Our network installers and the wholesalers behind them want a keystone jack of our own: the unshielded RJ45 socket that ends a fixed four-pair cable and snaps into a patch panel or wall plate. It should be the 180 degree kind, with the cable leaving in line with the plug, because they pack ports at 18.5 mm centres. Plan on 2,000,000 a year. The panel cut-out is 14.7 x 19.4 mm in 1.6 mm sheet, loaded from behind, and there is 30 mm of depth behind the panel before the cable has to bend. One finger should free the jack, with no tool and under 20 N.

It takes standard RJ45 plugs to IEC 60603-7 (body 11.68 x 6.6 mm), 750 matings, and a latched plug has to hold against a 75 N pull. At the cable end it's solid wire, 22 to 26 AWG with insulation about 1 mm over, in a jacket up to 6 mm. People use their ordinary 110 punch-down tools, which hit with about 100 N, and they re-punch jacks when offices move. Once a jack is finished the wires must stay put, and you should still be able to check their colours. Electrically we need Category 5e (mated near-end crosstalk loss of 43 dB and far-end 35 dB at 100 MHz) and 1.5 A per contact for powered devices. It lives in dry cabinets that can reach 60 °C, and all plastics must be UL 94 V-0.

We're a normal connector maker: moulding, presses, wire forming, machining, soldering and automatic assembly in house, with plating, circuit board, die-casting and toolmaking suppliers we know well.

## Design

**What the panel and the plug leave me**

The cut-out and the plug fix the front. The nose is 14.5 x 16 mm at the panel and drafts down to 14.3 x 15.8 at the face. The plug cavity is nominally 11.9 x 6.8. With draft it runs from 12.0 x 6.9 at the face to 11.86 x 6.76 at the plug's stop, so an 11.68 x 6.6 plug passes everywhere. My freedom lies behind the panel, within 18.5 mm of width and 30 mm of depth.

The loads are 75 N outward on the latched plug, 100 N inward on any one wire position, and the press of eight plug blades on eight springs. For gold on gold I want at least 1 N each.

**Getting eight wires behind one plug**

The wires could be punched in from the side, but then the cable leaves sideways. With a body 16.8 wide at 18.5 centres the gap is 1.7 mm, and a 6 mm cable can't use it. So the wires are punched along the plug's axis.

A cutting blade with its plastic needs about 3.9 mm of pitch. Eight in one row would take 31 mm, so I use two rows of four, 12.6 apart, with the cable between them.

The plug's contacts stand at 1.02 mm pitch and the blades at 3.9, and pair 3-6 straddles pair 4-5. Something must spread and cross the paths. Running the contacts straight on as a lead frame saves a board, but the crosstalk has to be cancelled by coupling of about 1.5 pF. Two 0.45 mm wires 0.57 apart, buried in plastic, give 0.00885·3.3·0.45/0.57 = 0.023 pF/mm by the plate formula, or 65 mm of length. On a board with plates 0.2 mm apart it is 0.00885·4.3/0.2 = 0.19 pF/mm², so 8 mm² does it. I take a four-layer FR4 board, 1.6 thick, lying across the axis at 16.7 behind the face. Its copper isn't in the model yet.

**Springs that survive the plug**

Plug blades stand 5.89 to 6.15 high, so they press each crest back 0.36 to 0.62 mm, allowing 0.03 for the holder's give. The spring is CuSn8 phosphor bronze, 0.45 thick, with 9.35 mm from anchor to crest. Overbending by 1.6 degrees adds about 0.24 mm of preload, taken by a bar in front of the tips. At an estimated 1.8 N/mm that makes 1.07 to 1.54 N. With 7 % in hand on an estimate, the low end is to be measured, and the overbend raised if it's short.

A constant width of 0.45 would reach about 730 MPa at the root, enough to leave a set. So the spring tapers from 1.05 in the head to 0.45. At the anchor it is 0.91 wide, and 1.54·9.35/(0.91·0.45²/6) gives about 470 MPa. Where the taper ends the stress is nearly the same.

A root wider than the pitch only fits if neighbours stand in different rows, so odd and even contacts alternate, 1.45 apart. That also helps the board: 0.8 mm holes in one line would leave 0.22 mm of laminate between them, and staggered they leave 0.97. There are therefore two spring shapes, four of each.

The springs are stamped, formed and plated with gold over nickel, then moulded into a carrier of PBT-GF30 while still on their strips. PBT takes the soldering that follows. The mould opens across the frame, so no plastic can stand behind the free springs. The guides between them have to be a second piece, a comb pressed in from behind. Its ribs are 1.02 − 0.60 = 0.42 thick, which unfilled PA6 fills. Its two humps let a tugged plug lift only 0.15 mm, which takes the springs to 0.8 of travel and about 560 MPa.

**Cutting into the wire**

Each blade is 0.4 mm phosphor bronze, tinned over nickel, with a 0.34 slit. A 26 AWG conductor is 0.40, so even the thinnest is squeezed. Square to the wire, shoulders 3.8 wide at 3.9 pitch would leave 0.1 mm between blades. Turned 45 degrees they leave 0.9, enough for plastic, and the 0.7 mm wire slot grips the insulation on both sides of the blade.

The tail is a press-fit eye, so no solder is needed beside the blades. The punch comes down through the shoulders: 100/(2·0.55·0.4) is about 230 MPa on the board, against roughly 400 that laminate takes flatwise. Under the board, three props and two ledges in the housing carry the near row. Side ledges, two back ribs and the carrier's top carry the far one.

The terminal block is PC, with two rows of five towers. The pointed one between the two slots of each pair parts its twist and stands 2.5 above the blades. A clear PC cap shows the colours. Its 0.5 mm pushers hold the wires down, and a post takes a cable tie.

**Holding in the panel**

A fixed catch hooks one edge of the cut-out, and a sprung leaf with two teeth takes the other. The sheet sits in a 1.8 mm gap. The leaf is part of the PC-ABS housing, 0.95 thick at the root and 9.7 long. Its tip meets the nose after 1.64 mm, which limits the root strain to 1.5·0.95·1.64/9.7² = 2.5 % if the root is rigid. A 1.5 mm leaf would see 3.9 %. PC-ABS takes about 2.5 % once but less repeatedly, so many releases are to be tried, and the root thinned if it cracks. The force is about 9 N (3EI/L³ = 5.5 N/mm at the root's section).

**Making two million**

The four plain plastic pieces are injection moulded:

- The housing is drawn along the plug's axis, with slides behind the teeth and the fixed catch. Its walls round the rear pocket are 0.95.
- The block is drawn the same way. Slides form the grooves for the cap, the round wire seats and the gaps above the hooks' barbs.
- The cap needs one slide, under the post's lip. Windows in its roof let pins form the tops of its nubs.
- The comb comes from two plain halves.

Springs and blades come from progressive dies. That asks for inside bend radii of 1.35, three thicknesses, on the springs, and a slit no narrower than about 0.8 of the thickness on the blades. The board is bought.

**Order of assembly**

1. Press eight blades into the bare board on an anvil, while its underside is still free.
2. Mould the carrier round the springs, trim the strips and press in the comb.
3. Lower the board onto the tails and solder. The housing and block never see that heat.
4. Slide this insert into the housing until its barbs click.
5. Push the block over the blades until its hooks snap.
6. Test continuity and insulation, then press on the cap.

**Check against the brief**

- 18.5 mm centres: met, 16.8 at the widest.
- 30 mm behind the panel: met, 25 to the end of the tie post.
- Panel fit and finger release: fit met (14.5 in 14.7, sheet of 1.6 in 1.8), force met at about 9 N. The teeth need 0.9 mm to clear and get about 0.97 when the tip is pressed home, so tight cut-outs are to be tested, and the teeth shortened: at 0.1 under size they would catch.
- 75 N on the plug: met. Each tab shoulder sees 37.5/(1.2·2.4) = 13 MPa in shear. On the panel, the body's two cheeks beside the latch offer about 8 mm², so even alone they would see under 10 MPa. PC-ABS yields at about 30 MPa in shear and 50 in compression.
- 100 N punch: met in bearing; the board's bending is to be tested.
- 22 to 26 AWG: met for a first punch. Re-punching falls short in one case: 22 AWG leaves a set in the blade, so a thinner wire should not follow it. That stays open: the tines must be longer or of stronger strip, or the buyer must agree to the limit, which I have yet to ask.
- 6 mm jacket: met, the cap's notch is 6.1 at its narrowest. The post steadies the cable but is no anchor for a hard pull.
- Wires held and visible: the clear cap shows them. Its outer pushers end 0.95 above the slots' floors, so a 1 mm wire can't rise; the hold against a pull is to be tested.
- 1.5 A: each spring has under 10 mΩ and loses about 0.02 W. Temperature rise is to be tested.
- 750 matings: to be tested. A six-position telephone plug drives contacts 1 and 8 to about 710 MPa and leaves a slight set. What force is left has to be worked out; under 1 N, the strip must be harder.
- Category 5e: to be tested. I estimate 52 dB near-end and 43 dB far-end. One stage of compensation won't reach Category 6.
- V-0 and 60 °C: V-0 grades throughout, but their rating at the thinnest walls (0.42 in the comb, under 0.4 in the carrier) is to be confirmed; latch creep at 60 °C is to be tested. Nothing seals against water, which dry cabinets allow.

design.py (build123d, millimetres) builds the pieces and their assembly, and ends with product, the parts list, where each made piece names the folder of its shop programs. Its other words: bodies: what moves as one, the first standing still; joins: how the copies of a body hold; joints: a tree, each at 0 in the pose drawn; after: joints that move first; holds_by: the pair that keeps a setting, or hand, or load; flexible: thin and springy; order: each copy with the way it comes from, and how far; show: about six seconds of the product at work; stands: false if it is held, hung or bolted down; mounted: what a wall, door or bench holds; comes_out: pulls right out; part_of: the larger machine; limbs: a latch, tab or flap that bends as part of its piece; yearly: how many are made in a year; spec: the ratings, loads, sizes and flows of such a product; tools: tool points with their payload.

FILE: design.py
"""Unshielded 180 degree RJ45 punch-down keystone jack. The plug face lies at z = 0, the panel latch toward -y."""
from math import radians, tan

from build123d import *

DRAFT = 0.5
SLOPE = tan(radians(DRAFT))
SIDES = (1, -1)
PLAY = 0.1
SNAP_PLAY = 0.15  # behind each barb, so that it still snaps at the end of the tolerance

# Housing, outside. Keystone face 14.5 x 16; the catches take a panel of 1.6 with a cut-out of 14.7 x 19.4.
NOSE_W, NOSE_D, NOSE_R = 14.5, 16, 0.3
BODY_W, BODY_D, BODY_Y, BODY_CHAMFER = 16.8, 19.6, -1.6, 0.5
CATCH_Z, SHOULDER_Z, RIM_Z = 8.3, 10.1, 19
FRONT, BACK = BODY_Y - BODY_D / 2, BODY_Y + BODY_D / 2
TAB_W, TAB_H, TAB_CHAMFER = 7.8, 1.7, 0.25
CHEEK_Y, ARCH_W, ARCH_Z, ARCH_R = -9.2, 12.6, 15.3, 1.2
SCOOP_X = 7.3
SCOOP_RIM = [(6.5, 10), (-0.6, 14), (-3.1, 13.5), (-4.3, 12.2), (-5.2, 10)]
SCOOP_FLOOR = [(3.5, 10), (0.3, 13.3), (-2.6, 13.1), (-4, 12), (-4.8, 10)]
LATCH_W, LATCH_TIP_W, LATCH_TIP_Z, GUSSET = 9.8, 8.6, 5.6, 0.4
LATCH_T, LATCH_KNEE_Z, LATCH_ANGLE = 0.95, 12.5, 9.5  # the nose stops the tip before the leaf is overstrained
LATCH_Y = -11.5  # the leaf bears on the cut-out's edge
LATCH_TIP_Y = (-10.4, -9.6)  # the tip leans in, so that this edge swings onto the teeth's ramps
TOOTH_Y, TOOTH_GAP, TOOTH_LAND = -12.3, 3.6, 0.4
CATCH_W, CATCH_H = 10, 1.7  # fixed catch opposite the latch

# Plug cavity: RJ45 jack to IEC 60603-7, 11.9 x 6.8, latch slots of 6.3 and 4.06
PLUG_W, PLUG_D, PLUG_WALL_Y, LEAD_IN = 11.9, 6.8, 2.4, 0.3
PLUG_STOP_Z, PLUG_STOP_W, PLUG_STOP_Y = 8.6, 7.2, -2.4
WIDE_SLOT, WIDE_SLOT_Y, NARROW_SLOT, NARROW_SLOT_Y, PLUG_CATCH_Z = 6.3, -5.8, 4.06, -7, 2.4

# Housing, inside
POCKET_W, POCKET_D, FLOOR_Z, BOARD_Z = 14.9, 17.7, 13.8, 16.7  # walls of 0.95 round the pocket
NOTCH_X, NOTCH_DEPTH, NOTCH_H = (5.1, 7.2), 0.3, 0.7
SIDE_LEDGE_X, FAR_LEDGE_Y = 6.45, (5.6, 7.2)  # the board's ledges
BACK_RIB_X, BACK_RIB_Y = (3.2, 4.1), 6.45  # two ribs between the carrier's rails bear the board's far edge
BRACE_X = 4.6  # a brace in each front corner stiffens the latch's root
BARB_WINDOW_Y, BARB_WINDOW_Z = 3.5, 11.6
CORNER_SLIT = 0.6  # it frees each side wall from the back wall, to spring over the carrier's barb
NEAR_LEDGE_Y, PROP_W = (-7.2, -3.6), 2  # two ledges and three props take the punch-down load of the near row
SEAT_X = 4.4  # two steps under the carrier's rails take that of the far row
FACE_T, BAR_W, BAR_T, BAR_Z = 1, 14, 1, 14.9  # wall before the carrier, and the bar that its front barb catches
CORING_X, CORING_Y = (4.3, 6.2), (-6.9, -5.5)

# Carrier: origin at the top of the frame's front face
CARRIER_Y = PLUG_WALL_Y + PLAY / 2  # its seat behind the plug cavity
FRAME_W, FRAME_D, FRAME_H, RAIL_W, RAIL_Y = 11, 4.4, 15, 12.3, 0.4
HEAD_D, HEAD_H, SIDE_SLOT_Z = 2.4, 4.7, (-3.5, -2.3)
ANCHOR_H = 1.4  # the contacts are moulded into the top, and flex below it
HEAD_POCKET_W, HEAD_POCKET_D, HEAD_POCKET_H, HEAD_RIB = 6.4, 0.5, 3.8, 0.8
WINDOW_W, WINDOW_Z, APRON_W, APRON_Y = 8.8, (-13.9, -6.1), 8.4, (-0.4, 0.5)
TOP_D, FOOT_D = 3.1, 1.6
TAIL_NOTCH = 1.5  # the top bears the board between the far blades' tails
FRONT_BARB_H, FRONT_BARB_W, FRONT_BARB_Z = 0.4, 3, -2.9
BARB_H, SIDE_BARB_Y, SIDE_BARB_Z = 0.6, 2.1, (-3.8, -1.7)

# Comb: the same origin as the carrier. Its teeth stand where the contacts dip, and all of it stands back out of the plug's way
COMB_Z, COMB_R, COMB_D, LANE_W, WEB_T, WEB_Y = -8.4, 0.5, 2.5, 0.6, 0.9, 1.5
RIB = [(0.6, COMB_Z - COMB_R), (0, -10.7), (0.6, -12.4)]
GROOVE_FLOOR = [(WEB_Y, COMB_Z + COMB_R), (WEB_Y, RIB[0][1]), (0.6, -10.1), (0.6, -10.9), (1.8, RIB[-1][1])]  # it stops a contact that is forced too far
GUIDE_X, GUIDE_Y, GUIDE_Z, COMB_GRIP = (4, 5.25), (1.4, 3.7), (-13.1, -7.7), 0.04  # it is pressed into a seat in the frame
HUMP_Z = -10.2
HUMP = [(1.4, -10.4), (0.6, -10.4), (-0.1, -11.3), (-0.1, -11.7), (0.5, -12.9), (1.4, -12.9)]  # the humps keep a tugged plug from lifting into the contacts

# Spring contacts: centre lines (y, z) on the carrier. Pin 1 lies toward +x; odd pins form the front row.
# The crests stand 6 behind the face, under the blades of an RJ45 plug (IEC 60603-7: 5.89 to 6.15 high), and press with 1.0 to 1.6 N.
PITCH, CONTACT_W, CONTACT_T, BEND_R = 1.02, 0.45, 0.45, 1.35
MATED_ANGLE = 5  # the highest plug, lifted against the humps, presses each crest back by 0.8
PRELOAD = 1.6  # degrees of overbend, with which each tip presses on the carrier's lower bar
STAGGER, TAIL_Z, TIP_Z = APRON_Y[1] + CONTACT_T / 2, 2.1, -15.45
JOG = [(-0.7, TAIL_Z), (-0.7, -0.95), (0, -2.2)]  # inside the head, it keeps the tails clear of the far blades
FRONT_PATH = [*[(y - STAGGER, z) for y, z in JOG], (-STAGGER, -4.9), (0.45, -8.6), (-1.6, -10.5), (0.7, -14), (0.7, TIP_Z)]  # it leans back into the comb
BACK_PATH = [*[(y + STAGGER, z) for y, z in JOG], (STAGGER, -8.4), (-1.7, -10.5), (1.2, -14.3), (1.2, TIP_Z)]
ROOT_W, TAPER_Z = 1.05, -6.2  # each tapers from a wide root in the head, so that it bends evenly
CONTACT_HALF = [(CONTACT_W / 2, TAIL_Z), (CONTACT_W / 2, 0), (ROOT_W / 2, 0), (CONTACT_W / 2, TAPER_Z), (CONTACT_W / 2, TIP_Z)]
CONTACTS = {pin: ((4.5 - pin) * PITCH, FRONT_PATH if pin % 2 else BACK_PATH) for pin in range(1, 9)}

# Blades: origin on the board's top face. 110-type slit for 22 to 26 AWG.
BLADE_T, SLIT, BLADE_PITCH, ROW_Y = 0.4, 0.34, 3.9, 6.3
BLADE_HALF = [(0, -2.9), (0.2, -2.7), (0.46, -2.2), (0.58, -1.2), (0.58, -0.7), (0.5, 0),  # the press-fit eye is widest at mid-board
              (1.1, 0), (1.9, 0.5), (1.9, 1.3), (1.4, 1.3), (1.4, 1.5), (1.5, 1.6), (1.4, 1.9), (1.4, 8.2), (1.05, 9.7), (0, 8.6)]
RELIEF_W, RELIEF_Z, EYE_W, EYE_Z = 1, (1.5, 4.1), 0.34, (-2.1, 0.3)
SLOTS_X = [(i - 1.5) * BLADE_PITCH for i in range(4)]
BLADE_PINS = {-1: (8, 7, 4, 5), 1: (3, 6, 2, 1)}  # near and far row
BLADES = {pin: Location((x, s * ROW_Y), 45 if s * x > 0 else -45) for s, pins in BLADE_PINS.items() for pin, x in zip(pins, SLOTS_X)}

# Board
BOARD_W, BOARD_D, BOARD_T, EAR_W, EAR_D, ROUTER_R = 14.6, 15, 1.6, 8.4, 17.4, 0.5  # round inside corners
HOOK_NOTCH_X, KEY_NOTCH_W, KEY_NOTCH_Y = 5.7, 2, -7.3
BLADE_HOLE, TAIL_HOLE = 1.1, 0.8  # a blade's eye is 0.13 larger over its corners; it closes in the hole but is drawn open
TAILS = {pin: (x, CARRIER_Y + path[0][0] - BODY_Y) for pin, (x, path) in CONTACTS.items()}

# Terminal block: origin on the housing's rim
BLOCK_W, CHANNEL_W, BAND_H, BAND_KNEE, BAND_LEAN = 16.4, 8, 3.3, 1.9, 0.25
TOWER_Y, TOWER_KNEE, TOWER_H, PEAK_H, PEAK_W, PEAK_D, FLAT_V = 8.6, 9, 10.5, 11.5, 0.5, 2.6, 0.85
SLOT_W, SLOT_Z, GRIP_D, GRIP_Z, GRIP_DEPTH = 0.7, 5.5, 1.1, 8.3, 1.1
SLOT_LEAD = 0.5  # each slot's floor falls away toward the cable
BUTTRESS_W, BUTTRESS_TOP_W, BUTTRESS_Y = 1.6, 1, (9.5, 9.3)
GROOVE_W, GROOVE_DEPTH, GROOVE_Z = 1.2, 0.5, 8.4
SPIGOT_W, SPIGOT_D, SPIGOT_Z = POCKET_W - 3 * PLAY, POCKET_D - 3 * PLAY, BOARD_Z + BOARD_T + 2 * PLAY - RIM_Z
FOOT_X, FOOT_Y, FOOT_Z, KEY_W, KEY_Z = 4.6, 7.65, -2.2, 1.4, -3
REBATE_X, REBATE_Y = 6.4, 8.1  # in each foot, it passes the shoulder of the corner blade
HOOK_W, HOOK_T, HOOK_X, HOOK_Z, HOOK_TIP_Z = 4.2, 1.2, 7.8, -2.1, -3.7
HOOK_BARB_W = 1.3  # two barbs on each hook, so that a rib carries the housing's thin wall between them
HOOK_BARBS_Y = [s * (HOOK_W - HOOK_BARB_W) / 2 for s in SIDES]
FUNNEL, FUNNEL_Z = (4, 1), 0.65  # it leads each blade in, and its roof traps the shoulders
WAIST, WAIST_Z = (2.9, 0.5), 1.5  # the blade's barbs bite here
BLADE_POCKET = (3.4, 0.9)  # room for the tines to spread and twist
HOLLOW_W, HOLLOW_D, HOLLOW_Z = 9, 11, 0.5  # room for the solder joints

# Dust cap: the same origin as the block
CAP_W, CAP_D, CAP_T, CAP_Z, CAP_TOP, CAP_CHAMFER = 16.2, 19.5, 1.05, 4, 12.65, 0.5  # walls over 1 thick
WIRE_NOTCH_W, WIRE_NOTCH_R, WIRE_NOTCH_Z, SKIRT_R = 1.8, 0.5, 7.1, 0.5
PUSHER_T, PUSHER_Y, FORK_Y, FORK_Z = 0.5, 3.85, (5.2, 7.9), 10
PUSHER_Z = SLOT_Z + 1  # behind the skirt, each fork's outer leg comes down on a seated wire of 1.0
INNER_LEG = 0.3  # the free inner leg is no longer than so thin a wall fills
WEDGE_W, WEDGE_Z, SKIRT_ANGLE, CAP_LIFT = 2.2, 9.1, 6, 12
NUB_W, NUB_H, NUB_WINDOW = 1, 0.5, (1.2, 1)
NUB_Z = (6.6, 7.7, 8, 8.55)  # ramped on both sides: the cap pushes on and pulls off
CABLE_D, CABLE_X, POST_W, POST_H, POST_FOOT, LIP_W, LIP_T = 6.2, 0.8, 5.4, 3.4, 0.5, 1, 0.7


def span(width, centre=0):
    return centre - width / 2, centre + width / 2


def times(s, values):
    return [s * v for v in values]


def downward(z, x=0):
    return Plane((x, 0, z), x_dir=(1, 0, 0), z_dir=(0, 0, -1))


def slab(x, y, z, mode=Mode.ADD, taper=0):
    """A block between two x, two y and two z; with a taper it narrows from the first z to the second."""
    with BuildSketch(Plane((sum(x) / 2, sum(y) / 2, z[0]), x_dir=(1, 0, 0), z_dir=(0, 0, z[1] - z[0]))) as section:
        Rectangle(abs(x[1] - x[0]), abs(y[1] - y[0]))
    return extrude(section.sketch, abs(z[1] - z[0]), taper=taper, mode=mode)


def across(points, x, mode=Mode.ADD):
    """A side outline (y, z), extruded between two x."""
    with BuildSketch(Plane.YZ.offset(x[0])) as outline:
        Polygon(*points, align=None)
    return extrude(outline.sketch, x[1] - x[0], dir=(1, 0, 0), mode=mode)


def along(points, y, mode=Mode.ADD):
    """A front outline (x, z), extruded between two y."""
    with BuildSketch(Plane.XZ.offset(-y[0])) as outline:
        Polygon(*points, align=None)
    return extrude(outline.sketch, y[1] - y[0], dir=(0, 1, 0), mode=mode)


def mirrored(half, centre=0):
    """The whole of a symmetric outline."""
    return [(centre + u, v) for u, v in half] + [(centre - u, v) for u, v in half[::-1] if u]


def housing_room():
    """What is open to the rear: the pocket with its ledges, the carrier's channel and the room for the plug's tab."""
    head_y = CARRIER_Y - HEAD_D - PLAY
    with BuildPart() as room:
        slab(span(POCKET_W), span(POCKET_D, BODY_Y), (RIM_Z, FLOOR_Z), taper=DRAFT)
        ledge = (FLOOR_Z, BOARD_Z)
        slab(span(BAR_W), (head_y - BAR_T, head_y), (FLOOR_Z, BAR_Z), Mode.SUBTRACT)
        for s in SIDES:
            with BuildSketch(Plane((0, BODY_Y, FLOOR_Z))):
                corner = [(BRACE_X, -POCKET_D / 2), (BODY_W / 2, -POCKET_D / 2), (BODY_W / 2, NEAR_LEDGE_Y[0]), (SIDE_LEDGE_X, NEAR_LEDGE_Y[0])]
                Polygon(*[(s * x, y) for x, y in corner], align=None)
            extrude(amount=BOARD_Z - FLOOR_Z, dir=(0, 0, 1), mode=Mode.SUBTRACT)
            for t, ends in zip(SIDES, (FAR_LEDGE_Y, NEAR_LEDGE_Y)):
                slab((s * SIDE_LEDGE_X, s * BODY_W / 2), [BODY_Y + y for y in ends], ledge, Mode.SUBTRACT)
                slab(times(s, NOTCH_X), span(2 * NOTCH_DEPTH, BODY_Y + t * POCKET_D / 2), (RIM_Z, RIM_Z - NOTCH_H - PLAY))
            slab(times(s, CORING_X), CORING_Y, (FLOOR_Z, PLUG_CATCH_Z), taper=DRAFT)
        grow = SLOPE * (BOARD_Z - FACE_T) + PLAY / 2
        back = CARRIER_Y + FRAME_D - SLOPE * WINDOW_Z[0]  # the rails' feet bear on this wall, so that the carrier doesn't give way to a plug
        slab(span(RAIL_W + 2 * grow), (CARRIER_Y + RAIL_Y - grow, back), (BOARD_Z, FACE_T), taper=DRAFT)
        slab(span(FRAME_W + 2 * grow), (CARRIER_Y - grow, CARRIER_Y + FRAME_D / 2), (BOARD_Z, FACE_T), taper=DRAFT)
        for s in SIDES:
            slab((s * SEAT_X, s * BODY_W / 2), (0, BACK), (FACE_T, BOARD_Z - FRAME_H), Mode.SUBTRACT)
            slab(times(s, BACK_RIB_X), (BACK_RIB_Y, BACK), (BOARD_Z, FACE_T), Mode.SUBTRACT, -DRAFT)
        grow = SLOPE * (FLOOR_Z - PLUG_CATCH_Z)
        slab(span(WIDE_SLOT + 2 * grow), (NARROW_SLOT_Y - grow, PLUG_WALL_Y - PLUG_D + 3 * grow), (FLOOR_Z, PLUG_CATCH_Z), taper=DRAFT)
    return room.part


def barb_windows():
    """Two windows in the back wall, under the ledges that the carrier's side barbs catch, each with a slit up to the rim."""
    wall, ledge_z = POCKET_W / 2, BOARD_Z + SIDE_BARB_Z[1] + SNAP_PLAY + PLAY / 2
    with BuildPart() as windows:
        for s in SIDES:
            for inner, top, depth in ((RAIL_W / 2 - PLAY, ledge_z, BACK - BARB_WINDOW_Y), (wall - CORNER_SLIT, RIM_Z + PLAY, BACK - BACK_RIB_Y)):
                with BuildSketch(Plane.XZ.offset(-BACK)):
                    with Locations((s * (inner + wall) / 2, BARB_WINDOW_Z)):
                        Rectangle(wall - inner, top - BARB_WINDOW_Z, align=(Align.CENTER, Align.MIN))
                extrude(amount=depth, taper=DRAFT)
    return windows.part


def make_housing():
    lean = SLOPE * (RIM_Z - SHOULDER_Z)
    with BuildPart() as housing:
        # Rear body with its rounded cheeks
        with BuildSketch(Plane.YZ):
            with BuildLine():
                wall = Polyline((CHEEK_Y, SHOULDER_Z), (BACK - lean, SHOULDER_Z), (BACK, RIM_Z), (FRONT, RIM_Z), (FRONT + SLOPE * (RIM_Z - ARCH_Z), ARCH_Z))
                TangentArc(wall @ 1, wall @ 0, tangent=wall % 1)
            make_face()
        extrude(amount=BODY_W / 2, both=True)
        along(mirrored([(BODY_W / 2 - lean, SHOULDER_Z), (BODY_W / 2, RIM_Z)]), (FRONT, BACK), Mode.INTERSECT)
        chamfer([e for e in housing.edges() if e.bounding_box().size.Z > 1], BODY_CHAMFER)
        # Arch round the latch
        with BuildSketch(Plane.XZ.offset(NOSE_D / 2 - PLAY)) as arch:
            Polygon(*mirrored([(ARCH_W / 2, SHOULDER_Z), (ARCH_W / 2 - NOSE_R, ARCH_Z)]), align=None)
            fillet(arch.vertices().group_by(Axis.Y)[-1], ARCH_R)
        extrude(amount=NOSE_D, dir=(0, -1, 0), mode=Mode.SUBTRACT)
        # Finger scoops; from their roofs two slits run up to the ledges for the block's hook
        for s in SIDES:
            for outline, x in ((SCOOP_RIM, BODY_W / 2), (SCOOP_FLOOR, SCOOP_X)):
                with BuildLine(mode=Mode.PRIVATE) as edge:
                    points = [(s * (x + SLOPE * (z - SHOULDER_Z)), y, z) for y, z in outline]
                    Polyline(points[-1], *points[:2])
                    Spline(*points[1:])
                add(Face(Wire(edge.edges())))
            loft(ruled=True, mode=Mode.SUBTRACT)
            for y in HOOK_BARBS_Y:
                slab((s * SCOOP_X, s * (HOOK_X + SNAP_PLAY)), span(HOOK_BARB_W + 4 * PLAY, BODY_Y + y), (SHOULDER_Z, RIM_Z + HOOK_Z + SNAP_PLAY), Mode.SUBTRACT, DRAFT)
        # Nose
        grow = 2 * SLOPE * (FLOOR_Z - SHOULDER_Z)
        with BuildSketch(downward(FLOOR_Z)):
            RectangleRounded(NOSE_W + grow, NOSE_D + grow, NOSE_R)
        extrude(amount=FLOOR_Z, taper=DRAFT)
        # Rim tabs, fixed catch and latch
        for s in SIDES:
            slab(times(s, (POCKET_W / 2, BODY_W / 2)), span(TAB_W, BODY_Y), (RIM_Z, RIM_Z + TAB_H))
        chamfer(housing.edges().filter_by(Axis.Y).group_by(Axis.Z)[-1], TAB_CHAMFER)
        root = NOSE_D / 2 - PLAY
        across([(root, LATCH_TIP_Z), (NOSE_D / 2 + CATCH_H, CATCH_Z - TOOTH_LAND), (NOSE_D / 2 + CATCH_H, CATCH_Z), (root, CATCH_Z)], span(CATCH_W))
        add(panel_latch())
        add(housing_room(), mode=Mode.SUBTRACT)
        add(barb_windows(), mode=Mode.SUBTRACT)
        for x in (-BLADE_PITCH, 0, BLADE_PITCH):
            slab(span(PROP_W, x), (-NOSE_D / 2, NARROW_SLOT_Y - PLAY), (FLOOR_Z, BOARD_Z))
        # Plug cavity with its lead-in, latch slots, and the room behind the plug's stop
        grow = 2 * SLOPE * (PLUG_STOP_Z - PLUG_CATCH_Z)
        middle = PLUG_WALL_Y - PLUG_D / 2
        slab(span(PLUG_W + grow), span(PLUG_D + grow, middle), (0, PLUG_STOP_Z), Mode.SUBTRACT, DRAFT)
        slab(span(PLUG_W + grow + 2 * LEAD_IN), span(PLUG_D + grow + 2 * LEAD_IN, middle), (0, 2 * LEAD_IN), Mode.SUBTRACT, 45)
        slab(span(WIDE_SLOT), (WIDE_SLOT_Y, middle), (0, PLUG_CATCH_Z), Mode.SUBTRACT)
        slab(span(NARROW_SLOT), (NARROW_SLOT_Y, middle), (0, PLUG_CATCH_Z), Mode.SUBTRACT)
        behind = (PLUG_STOP_Z, BOARD_Z + FRONT_BARB_Z + SNAP_PLAY)
        slab(span(PLUG_STOP_W), (PLUG_WALL_Y - PLUG_D + PLAY, middle), behind, Mode.SUBTRACT, DRAFT)
        slab(span(PLUG_W - PLAY), (PLUG_STOP_Y, PLUG_WALL_Y), behind, Mode.SUBTRACT, DRAFT)
    return housing.part


def panel_latch():
    """The leaf that hangs from the front wall, with its two ramped teeth."""
    root = FRONT + SLOPE * (RIM_Z - ARCH_Z)
    outer, inner = [(y, LATCH_TIP_Z) for y in LATCH_TIP_Y]
    with BuildPart() as latch:
        across([(root, ARCH_Z), (LATCH_Y, SHOULDER_Z), (LATCH_Y, CATCH_Z), outer, inner,
                (root + LATCH_T + SLOPE * (ARCH_Z - CATCH_Z), CATCH_Z), (root + LATCH_T, ARCH_Z)], span(ARCH_W))
        for s in SIDES:
            across([outer, (TOOTH_Y, CATCH_Z - TOOTH_LAND), (TOOTH_Y, CATCH_Z), (LATCH_Y, CATCH_Z)], (s * TOOTH_GAP / 2, s * LATCH_W / 2))
        along(mirrored([(LATCH_TIP_W / 2, LATCH_TIP_Z), (LATCH_W / 2 - PLAY, LATCH_KNEE_Z), (LATCH_W / 2, ARCH_Z - GUSSET), (LATCH_W / 2 + GUSSET, ARCH_Z)]),
              (TOOTH_Y, 0), Mode.INTERSECT)
    return latch.part


def contact_strip(path, play=0, swept_to=None):
    """A contact; or, with play at each side, the room that it sweeps as far as some y."""
    with BuildPart() as contact:
        with BuildLine(Plane.YZ) as line:
            FilletPolyline(*path, radius=BEND_R + CONTACT_T / 2)
        with BuildSketch(Plane((0, *path[0]))):
            Rectangle(2 * ROOT_W, CONTACT_T)
        sweep(path=line.wire())
        if swept_to:
            across([*path, (swept_to, TIP_Z), (swept_to, TAIL_Z)], span(2 * ROOT_W))
        along(mirrored([(u + play, z) for u, z in CONTACT_HALF]), span(3 * FRAME_D), Mode.INTERSECT)
    return contact.part


def make_front_contact():
    return contact_strip(FRONT_PATH)


def make_back_contact():
    return contact_strip(BACK_PATH)


def lanes():
    """The room that each contact flexes back into, below its anchor in the head."""
    with BuildPart() as room:
        for x, path in CONTACTS.values():
            add(Pos(x) * contact_strip(path, PLAY, FRAME_D))
        slab(span(FRAME_W), span(2 * FRAME_D), (-ANCHOR_H, -2 * FRAME_H), Mode.INTERSECT)
    return room.part

def carrier_hollow():
    """What is open to the carrier's back: the frame's hollow, the comb's seat and the steps at both ends"""
    with BuildPart() as hollow:
        with BuildSketch(Plane.XZ.offset(-FRAME_D)):
            with Locations((0, -ANCHOR_H)):
                Rectangle(WINDOW_W + 2 * SLOPE * (FRAME_D - APRON_Y[1]), FRAME_H, align=(Align.CENTER, Align.MAX))
        extrude(amount=FRAME_D - APRON_Y[1], taper=DRAFT)
        slab(span(2 * GUIDE_X[1]), (GUIDE_Y[0], FRAME_D), GUIDE_Z)
        slab(span(2 * RAIL_W), (TOP_D, FRAME_D), (0, -ANCHOR_H))
        for x in SLOTS_X:
            slab(span(TAIL_NOTCH, x), (BODY_Y + ROW_Y - CARRIER_Y - TAIL_NOTCH / 2, FRAME_D), (0, -ANCHOR_H))
        slab(span(2 * RAIL_W), (FOOT_D, FRAME_D), (WINDOW_Z[0], -FRAME_H))
    return hollow.part


def make_carrier():
    with BuildPart() as carrier:
        # Rails, frame and head
        with BuildSketch(Plane.XZ.offset(-FRAME_D)):
            Rectangle(RAIL_W, 3 * FRAME_H)
        extrude(amount=FRAME_D - RAIL_Y, taper=DRAFT)
        slab(span(RAIL_W), (0, FRAME_D), (0, -FRAME_H), Mode.INTERSECT)
        slab(span(FRAME_W), (0, RAIL_Y), (0, -FRAME_H))
        slab(span(FRAME_W), (-HEAD_D, 0), (0, -HEAD_H))
        add(carrier_hollow(), mode=Mode.SUBTRACT)
        # Window with an apron above it, a bar below it, and notches for the comb's humps
        slab(span(WINDOW_W), (0, APRON_Y[1]), WINDOW_Z, Mode.SUBTRACT)
        slab(span(APRON_W), APRON_Y, (-HEAD_H, WINDOW_Z[1]))
        slab(span(FRAME_W), (0, FOOT_D), (WINDOW_Z[0], -FRAME_H))
        slab(span(2 * GUIDE_X[1]), (0, GUIDE_Y[0]), (GUIDE_Z[0], HUMP_Z), Mode.SUBTRACT)
        # Head: two pockets and the front barb
        slab(span(HEAD_POCKET_W), (-HEAD_D, HEAD_POCKET_D - HEAD_D), (0, -HEAD_POCKET_H), Mode.SUBTRACT)
        slab(span(HEAD_RIB), (-HEAD_D, HEAD_POCKET_D - HEAD_D), (0, -HEAD_POCKET_H))
        across([(-HEAD_D, -HEAD_H), (-HEAD_D - FRONT_BARB_H, FRONT_BARB_Z), (HEAD_POCKET_D - HEAD_D, FRONT_BARB_Z), (HEAD_POCKET_D - HEAD_D, -HEAD_H)], span(FRONT_BARB_W))
        for s in SIDES:
            side = (s * WINDOW_W / 2, s * FRAME_W / 2)
            slab(side, (-HEAD_D, RAIL_Y), SIDE_SLOT_Z, Mode.SUBTRACT)
            low, high = SIDE_BARB_Z
            rail = RAIL_W / 2 - PLAY
            along([(s * rail, low), (s * (RAIL_W / 2 + BARB_H), high - TOOTH_LAND), (s * (RAIL_W / 2 + BARB_H), high), (s * rail, high)], (SIDE_BARB_Y, FRAME_D))
        add(lanes(), mode=Mode.SUBTRACT)
        for x, path in CONTACTS.values():
            add(Pos(x) * contact_strip(path), mode=Mode.SUBTRACT)
    return carrier.part


def make_comb():
    with BuildPart() as comb:
        # A grooved plate, with a round tooth and a curved rib beside each contact
        top, foot = RIB[0][1], RIB[-1][1]
        with BuildSketch(Plane.YZ):
            with BuildLine():
                ThreePointArc(*RIB)
                Polyline(RIB[-1], (COMB_D, foot), (COMB_D, top), RIB[0])
            make_face()
            with Locations((COMB_R, COMB_Z)):
                Circle(COMB_R)
                Rectangle(COMB_D - COMB_R, 2 * COMB_R, align=(Align.MIN, Align.CENTER))
        extrude(amount=WINDOW_W / 2 - PLAY, both=True)
        for x, _ in CONTACTS.values():
            across([(-PLAY, COMB_Z + COMB_R), *GROOVE_FLOOR, (-PLAY, foot)], span(LANE_W, x), Mode.SUBTRACT)
        # Middle web, and a guide with a hump at each end
        slab(span(WEB_T), (WEB_Y, COMB_D), (COMB_Z, -ANCHOR_H - 2 * PLAY))
        for s in SIDES:
            slab((s * GUIDE_X[0], s * (GUIDE_X[1] + COMB_GRIP)), GUIDE_Y, GUIDE_Z)
            across(HUMP, (s * GUIDE_X[0], s * (GUIDE_X[1] - PLAY)))
    return comb.part


def make_blade():
    with BuildPart() as blade:
        with BuildSketch(Plane.XZ):
            Polygon(*mirrored(BLADE_HALF), align=None)
            for width, (low, high) in ((RELIEF_W, RELIEF_Z), (EYE_W, EYE_Z), (SLIT, (RELIEF_Z[0] + RELIEF_W, BLADE_HALF[-2][1]))):
                with Locations((0, (low + high) / 2)):
                    SlotOverall(high - low, width, rotation=90, mode=Mode.SUBTRACT)
        extrude(amount=BLADE_T / 2, both=True)
    return blade.part


def board_outline():
    with BuildSketch() as outline:
        Rectangle(BOARD_W, BOARD_D)
        Rectangle(EAR_W, EAR_D)
        with GridLocations(BOARD_W, 0, 2, 1):
            Rectangle(BOARD_W - 2 * HOOK_NOTCH_X, HOOK_W + 6 * PLAY, mode=Mode.SUBTRACT)
        with Locations((0, KEY_NOTCH_Y)):
            Rectangle(KEY_NOTCH_W, EAR_D, align=(Align.CENTER, Align.MAX), mode=Mode.SUBTRACT)
        inside = [v for v in outline.vertices() if abs(v.X) < BOARD_W / 2 - PLAY and abs(v.Y) < EAR_D / 2 - PLAY]
        fillet(inside, ROUTER_R)
    return outline.sketch


def make_board():
    with BuildPart() as board:
        extrude(board_outline(), BOARD_T)
        with Locations(*BLADES.values()):
            Hole(BLADE_HOLE / 2)
        with Locations(*TAILS.values()):
            Hole(TAIL_HOLE / 2)
    return board.part


def block_pockets():
    """What is open to the block's underside: a funnel and a waist for each blade, and the hollow."""
    with BuildPart() as pocket:
        slab(span(FUNNEL[0]), span(FUNNEL[1]), (SPIGOT_Z, FUNNEL_Z), taper=DRAFT)
        across(mirrored([(FUNNEL[1] / 2, SPIGOT_Z), (WAIST[1] / 2, FUNNEL_Z)]), span(FUNNEL[0]), Mode.INTERSECT)
        slab(span(WAIST[0]), span(WAIST[1]), (FUNNEL_Z, WAIST_Z), taper=DRAFT)
    with BuildPart() as pockets:
        with Locations(*BLADES.values()):
            add(pocket.part)
        slab(span(HOLLOW_W), span(HOLLOW_D), (SPIGOT_Z, HOLLOW_Z))
    return pockets.part


def wire_grips():
    """A round seat in the outer half of each slot holds the wire until it is punched down."""
    with BuildPart() as grips:
        for s in SIDES:
            with BuildSketch(Plane.XZ.offset(s * (TOWER_Y - GRIP_DEPTH))):
                with Locations(*[(x, GRIP_Z) for x in SLOTS_X]):
                    Circle(GRIP_D / 2)
            extrude(amount=s * GRIP_DEPTH)
    return grips.part


def tower_row():
    """The far row of five towers on its band, with four wire slots."""
    inner, outer, lean = CHANNEL_W / 2, BODY_D / 2, SLOPE * TOWER_KNEE
    with BuildPart() as row:
        across([(inner, 0), (outer, 0), (outer, BAND_KNEE), (outer - BAND_LEAN, BAND_H), (TOWER_Y, BAND_H), (TOWER_Y - lean, TOWER_KNEE),
                (ROW_Y + PEAK_D / 2, PEAK_H), (ROW_Y - PEAK_D / 2, PEAK_H), (inner + lean, TOWER_KNEE)], span(BLOCK_W))
        first, second = SLOTS_X[2:]
        mouth, floor = SLOT_W / 2 + SLOPE * (TOWER_KNEE - SLOT_Z), SLOT_Z + SLOT_W / 2 + PLAY / 2
        along(mirrored([(BLOCK_W / 2, 0), (BLOCK_W / 2 - lean, TOWER_KNEE), (BLOCK_W / 2 - BAND_LEAN, TOWER_H), (second + FLAT_V, TOWER_H),
                        (second + mouth, TOWER_KNEE), (second + SLOT_W / 2, floor), (second - SLOT_W / 2, floor), (second - mouth, TOWER_KNEE),
                        (BLADE_PITCH + PEAK_W / 2, PEAK_H), (BLADE_PITCH - PEAK_W / 2, PEAK_H),
                        (first + mouth, TOWER_KNEE), (first + SLOT_W / 2, floor), (first - SLOT_W / 2, floor), (first - mouth, TOWER_KNEE),
                        (first - FLAT_V, TOWER_H)]), (0, outer), Mode.INTERSECT)
        with BuildSketch(Plane.XZ):
            with Locations(*[(x, floor) for x in SLOTS_X]):
                Circle(SLOT_W / 2)
        extrude(amount=-outer, mode=Mode.SUBTRACT)
        # Chamfered corners, a buttress under each slot and a lead behind it, and the groove for the cap's nub
        with BuildSketch():
            with GridLocations(BLOCK_W, 0, 2, 1), Locations((0, outer)):
                RegularPolygon(BODY_CHAMFER, 4)
        extrude(amount=BAND_H, mode=Mode.SUBTRACT)
        for x in SLOTS_X:
            for z, width, y in zip((BAND_H, SLOT_Z), (BUTTRESS_W, BUTTRESS_TOP_W), BUTTRESS_Y):
                with BuildSketch(Plane.XY.offset(z)):
                    with Locations((x, y)):
                        Rectangle(width, y - TOWER_Y + PLAY, align=(Align.CENTER, Align.MAX))
            loft(ruled=True)
            across([(inner, floor), (inner, SLOT_Z - SLOT_LEAD), (inner + SLOT_LEAD, SLOT_Z), (inner + SLOT_LEAD, floor)], span(SLOT_W, x), Mode.SUBTRACT)
        slab(span(GROOVE_W, -BLADE_PITCH), (TOWER_Y - GROOVE_DEPTH, TOWER_Y), (BAND_H, GROOVE_Z), Mode.SUBTRACT)
    return row.part


def make_block():
    end = SPIGOT_W / 2
    with BuildPart() as block:
        with PolarLocations(0, 2):
            add(tower_row())
        # Channel floor, spigot, feet, hooks and the key that lets the block onto the board one way only
        slab(span(SPIGOT_W), span(CHANNEL_W + 2 * PLAY), (0, TAB_H))
        slab(span(SPIGOT_W), span(SPIGOT_D), (0, SPIGOT_Z))
        slab(span(KEY_W), (KEY_NOTCH_Y - 2 * PLAY, -SPIGOT_D / 2), (SPIGOT_Z, KEY_Z))
        for s in SIDES:
            for t in SIDES:
                slab((s * FOOT_X, s * end), (t * FOOT_Y, t * SPIGOT_D / 2), (SPIGOT_Z, FOOT_Z))
                slab((s * (NOTCH_X[0] + PLAY), s * (NOTCH_X[1] - PLAY)), (t * FOOT_Y, t * (SPIGOT_D / 2 + NOTCH_DEPTH)), (0, -NOTCH_H))
                slab((s * REBATE_X, s * end), (t * FOOT_Y, t * REBATE_Y), (SPIGOT_Z, FOOT_Z), Mode.SUBTRACT)
            arm = [(end - HOOK_T, SPIGOT_Z), (end, SPIGOT_Z), (end, HOOK_TIP_Z), (end - HOOK_T + TOOTH_LAND, HOOK_TIP_Z), (end - HOOK_T, HOOK_TIP_Z + TOOTH_LAND)]
            barb = [(end, HOOK_Z), (HOOK_X, HOOK_Z), (HOOK_X, HOOK_Z - 2 * PLAY), (end, HOOK_TIP_Z)]
            along([(s * x, z) for x, z in arm], span(HOOK_W))
            for y in HOOK_BARBS_Y:
                along([(s * x, z) for x, z in barb], span(HOOK_BARB_W, y))
        add(block_pockets(), mode=Mode.SUBTRACT)
        add(wire_grips(), mode=Mode.SUBTRACT)
        # The tines' pockets, open to the top
        with BuildSketch(downward(PEAK_H)):
            with Locations(*BLADES.values()):
                Rectangle(*BLADE_POCKET)
        extrude(amount=PEAK_H - WAIST_Z, taper=DRAFT, mode=Mode.SUBTRACT)
    return block.part


def nub_windows():
    """A window in the cap's top over each nub."""
    with BuildPart() as windows:
        for s in SIDES:
            skirt = CAP_D / 2 - CAP_T + PLAY / 2
            slab(span(NUB_WINDOW[0], s * BLADE_PITCH), (-s * skirt, -s * (skirt - NUB_WINDOW[1])), (CAP_TOP, NUB_Z[2]), taper=DRAFT)
    return windows.part


def make_cap():
    roof, skirt = CAP_TOP - CAP_T, CAP_D / 2 - CAP_T
    with BuildPart() as cap:
        slab(span(CAP_W), span(CAP_D), (CAP_Z, CAP_TOP), taper=DRAFT)
        chamfer(cap.edges().group_by(Axis.Z)[-1], CAP_CHAMFER)
        # Open at both ends below two lips, which rest on the end towers
        slab(span(2 * CAP_W), span(2 * skirt), (CAP_Z, TOWER_H), Mode.SUBTRACT, DRAFT)
        slab(span(CAP_W - 2 * CAP_T), span(2 * (skirt - SLOPE * (TOWER_H - CAP_Z))), (TOWER_H, roof), Mode.SUBTRACT, DRAFT)
        # Wire notches in the skirts
        with BuildSketch(Plane.XZ) as notches:
            for x in SLOTS_X:
                Polygon(*mirrored([(WIRE_NOTCH_W, CAP_Z - CAP_T), (WIRE_NOTCH_W, CAP_Z), (WIRE_NOTCH_W / 2, CAP_Z), (WIRE_NOTCH_R + PLAY / 2, WIRE_NOTCH_Z)], x), align=None)
            fillet(notches.vertices().filter_by_position(Axis.Y, WIRE_NOTCH_Z - PLAY, roof), WIRE_NOTCH_R)
            fillet([v for v in notches.vertices() if abs(v.Y - CAP_Z) < PLAY and min(abs(v.X - x) for x in SLOTS_X) < WIRE_NOTCH_W / 2 + PLAY], SKIRT_R)
        extrude(amount=CAP_D, both=True, mode=Mode.SUBTRACT)
        add(nub_windows(), mode=Mode.SUBTRACT)
        for s in SIDES:
            # Forked pushers straddle the blades and hold the wires down in the slots
            for x in SLOTS_X:
                for y, tip in (((PUSHER_Y, ROW_Y), WEDGE_Z - INNER_LEG), ((ROW_Y, skirt), PUSHER_Z)):
                    along(mirrored([(PUSHER_T / 2, tip), (PUSHER_T / 2, WEDGE_Z), (WEDGE_W / 2, roof)], x), times(s, y))
            with BuildSketch(Plane.YZ):
                with Locations((s * sum(FORK_Y) / 2, PUSHER_Z)):
                    SlotOverall(2 * (FORK_Z - PUSHER_Z), FORK_Y[1] - FORK_Y[0], rotation=90)
            extrude(amount=CAP_W, both=True, mode=Mode.SUBTRACT)
            # A nub snaps into the tower's groove
            root, crest = s * (skirt + PLAY / 2), s * (skirt - NUB_H)
            across(list(zip((root, crest, crest, root), NUB_Z)), span(NUB_W, -s * BLADE_PITCH))
        # Cable-tie post with its lip, at the end of the cable's notch
        radius = CABLE_D / 2 + CAP_T
        for z, height, reach, width, taper in ((CAP_TOP, POST_FOOT, radius + POST_FOOT, POST_W + 2 * POST_FOOT, 45), (CAP_TOP, POST_H - LIP_T, radius, POST_W, 0),
                                               (CAP_TOP + POST_H - LIP_T, LIP_T, radius + LIP_W, POST_W, 0)):
            with BuildSketch(Plane((CABLE_X, 0, z))):
                Circle(reach)
                Rectangle(CAP_W, width, align=(Align.MIN, Align.CENTER), mode=Mode.INTERSECT)
            extrude(amount=height, taper=taper)
        chamfer(cap.edges().group_by(Axis.Z)[-1], TAB_CHAMFER)
        with BuildSketch(downward(CAP_TOP + POST_H, CABLE_X - CAP_W / 2)):
            SlotCenterToCenter(CAP_W, CABLE_D)
        extrude(amount=CAP_TOP + POST_H - TOWER_H, taper=DRAFT, mode=Mode.SUBTRACT)
    return cap.part


if __name__ == "__main__":
    front_contact, back_contact, blade = make_front_contact(), make_back_contact(), make_blade()
    assembly = Compound(children=[
        Location((0, 0, 0)) * make_housing(),  # Housing-1
        Location((0, CARRIER_Y, BOARD_Z)) * make_carrier(),  # Carrier-1
        Location((0, CARRIER_Y, BOARD_Z)) * make_comb(),  # Comb-1
        *[Location((CONTACTS[pin][0], CARRIER_Y, BOARD_Z)) * front_contact for pin in (1, 3, 5, 7)],  # Front spring contact
        *[Location((CONTACTS[pin][0], CARRIER_Y, BOARD_Z)) * back_contact for pin in (2, 4, 6, 8)],  # Back spring contact
        Location((0, BODY_Y, BOARD_Z)) * make_board(),  # Board-1
        *[Location((0, BODY_Y, BOARD_Z + BOARD_T)) * BLADES[pin] * blade for pin in range(1, 9)],  # IDC blade
        Location((0, BODY_Y, RIM_Z)) * make_block(),  # Terminal block-1
        Location((0, BODY_Y, RIM_Z)) * make_cap(),  # Dust cap-1
    ])

SPRINGS = {pin: f"{'Front' if pin % 2 else 'Back'} spring contact-{(pin + 1) // 2}" for pin in CONTACTS}
IDCS = [f"IDC blade-{pin}" for pin in range(1, 9)]
SKIRTS = {"far skirt": 1, "near skirt": -1}
SKIRT_ROOT = PUSHER_Y - PLAY / 2
SPREAD = dict.fromkeys(SKIRTS, SKIRT_ANGLE)
MATED = {f"contact {pin}": MATED_ANGLE for pin in CONTACTS}
product = {
    "name": "180 degree RJ45 keystone jack",
    "yearly": 2000000,
    "pieces": {
        "Housing": {"folder": "housing", "material": "PC-ABS V0", "finish": "white plastic"},
        "Carrier": {"folder": "carrier", "material": "PBT-GF30 V0", "finish": "white plastic"},
        "Comb": {"folder": "comb", "material": "PA6 V0", "finish": "white plastic"},
        "Front spring contact": {"folder": "front_contact", "material": "phosphor bronze", "finish": "gold", "flexible": True},
        "Back spring contact": {"folder": "back_contact", "material": "phosphor bronze", "finish": "gold", "flexible": True},
        "Board": {"folder": "board", "material": "FR4", "finish": "#d81e28 plastic"},  # red solder mask on both faces, bare edges
        "IDC blade": {"folder": "blade", "material": "phosphor bronze", "finish": "tin"},
        "Terminal block": {"folder": "block", "material": "PC V0", "finish": "white plastic"},
        "Dust cap": {"folder": "cap", "material": "PC V0", "finish": "clear"},
    },
    "bodies": {"jack": ["Housing-1"], "cap": ["Dust cap-1"]},
    "joins": [
        *[["Carrier-1", spring, "overmould"] for spring in SPRINGS.values()],
        *[[spring, "Board-1", "solder"] for spring in SPRINGS.values()],
        *[[idc, "Board-1", "press"] for idc in IDCS],
        *[[idc, "Terminal block-1", "press"] for idc in IDCS],
        ["Comb-1", "Carrier-1", "press"],
        ["Carrier-1", "Housing-1", "snap"],
        ["Terminal block-1", "Housing-1", "snap"],
    ],
    "joints": [{"name": "cap", "type": "slide", "on": "jack", "moves": "cap", "at": [0, BODY_Y, RIM_Z + CAP_TOP], "axis": [0, 0, 1],
                "range": [0, CAP_LIFT], "comes_out": True, "after": SPREAD, "holds_by": ["Dust cap-1", "Terminal block-1"]}],
    "limbs": [
        {"name": "latch", "of": "Housing-1", "box": [[-LATCH_W / 2 - PLAY, TOOTH_Y - PLAY, LATCH_TIP_Z - PLAY], [LATCH_W / 2 + PLAY, LATCH_TIP_Y[1] + PLAY, ARCH_Z - GUSSET - PLAY / 2]],
         "at": [0, FRONT + LATCH_T / 2, ARCH_Z], "axis": [1, 0, 0], "range": [0, LATCH_ANGLE]},
        *[{"name": f"contact {pin}", "of": SPRINGS[pin], "box": [[-PITCH / 2, -HEAD_D, TIP_Z - PLAY], [PITCH / 2, FRAME_D, -ANCHOR_H]],
           "at": [x, CARRIER_Y + path[2][0], BOARD_Z - ANCHOR_H], "axis": [1, 0, 0], "range": [0, MATED_ANGLE]} for pin, (x, path) in CONTACTS.items()],
        *[{"name": name, "of": "Dust cap-1", "box": [[-CAP_W, min(s * SKIRT_ROOT, s * CAP_D), 0], [CAP_W, max(s * SKIRT_ROOT, s * CAP_D), CAP_TOP + PLAY]],
           "at": [0, BODY_Y + s * SKIRT_ROOT, RIM_Z + CAP_TOP - CAP_T / 2], "axis": [s, 0, 0], "range": [0, SKIRT_ANGLE]} for name, s in SKIRTS.items()],
    ],
    "order": [
        {"group": "bladed board", "steps": [{"put": ["Board-1"]}, {"put": IDCS, "from": [0, 0, 1], "travel": 6}]},  # pressed on an anvil, before any soldering
        {"group": "insert", "steps": [
            {"put": list(SPRINGS.values())},
            {"put": ["Carrier-1"], "from": [0, -1, 0], "travel": 8},  # it is moulded round the contacts, not slid onto them
            {"put": ["Comb-1"], "from": [0, 1, 0], "travel": 6},
            {"put": ["@bladed board"], "from": [0, 0, 1], "travel": 5},
        ]},
        {"put": ["Housing-1"]},
        {"put": ["@insert"], "from": [0, 0, 1], "travel": 22},
        {"put": ["Terminal block-1"], "from": [0, 0, 1], "travel": 15},
        {"put": ["Dust cap-1"], "from": [0, 0, 1], "travel": CAP_LIFT},
    ],

    "show": [
        {"move": SPREAD, "seconds": 0.3}, {"move": {"cap": CAP_LIFT}, "seconds": 1.2}, {"move": {"cap": 0}, "seconds": 1.2}, {"move": dict.fromkeys(SPREAD, 0), "seconds": 0.3},
        {"move": {"latch": LATCH_ANGLE}, "seconds": 1.2}, {"move": {"latch": 0}, "seconds": 0.4},
        {"move": MATED, "seconds": 0.8}, {"move": dict.fromkeys(MATED, 0), "seconds": 0.6},
    ],
    "part_of": "patch panel",
    "stands": False,
    "mounted": ["Housing-1"],
    "spec": {
        "mates": [["Housing-1", "keystone jack"], ["Housing-1", "RJ45 jack"]],
        # The jack first tilts off its fixed catch, then pulls straight out; only its wires take a punch-down tool
        "swap": {"pull": [0, 0, 1], "grip": "Housing-1", "release": "latch", "tools": False},
        "amps": {SPRINGS[1]: 1.5, SPRINGS[2]: 1.5, IDCS[0]: 1.5},  # the same in all eight paths
        "grams": 7,
        "loads": [{"on": "Housing-1", "newtons": 75, "way": [0, 0, -1], "at": [WIDE_SLOT / 2, WIDE_SLOT_Y, PLUG_CATCH_Z]},  # a pull on the latched plug
                  {"on": IDCS[3], "newtons": 100, "way": [0, 0, -1]}],  # the punch-down tool
    },
}
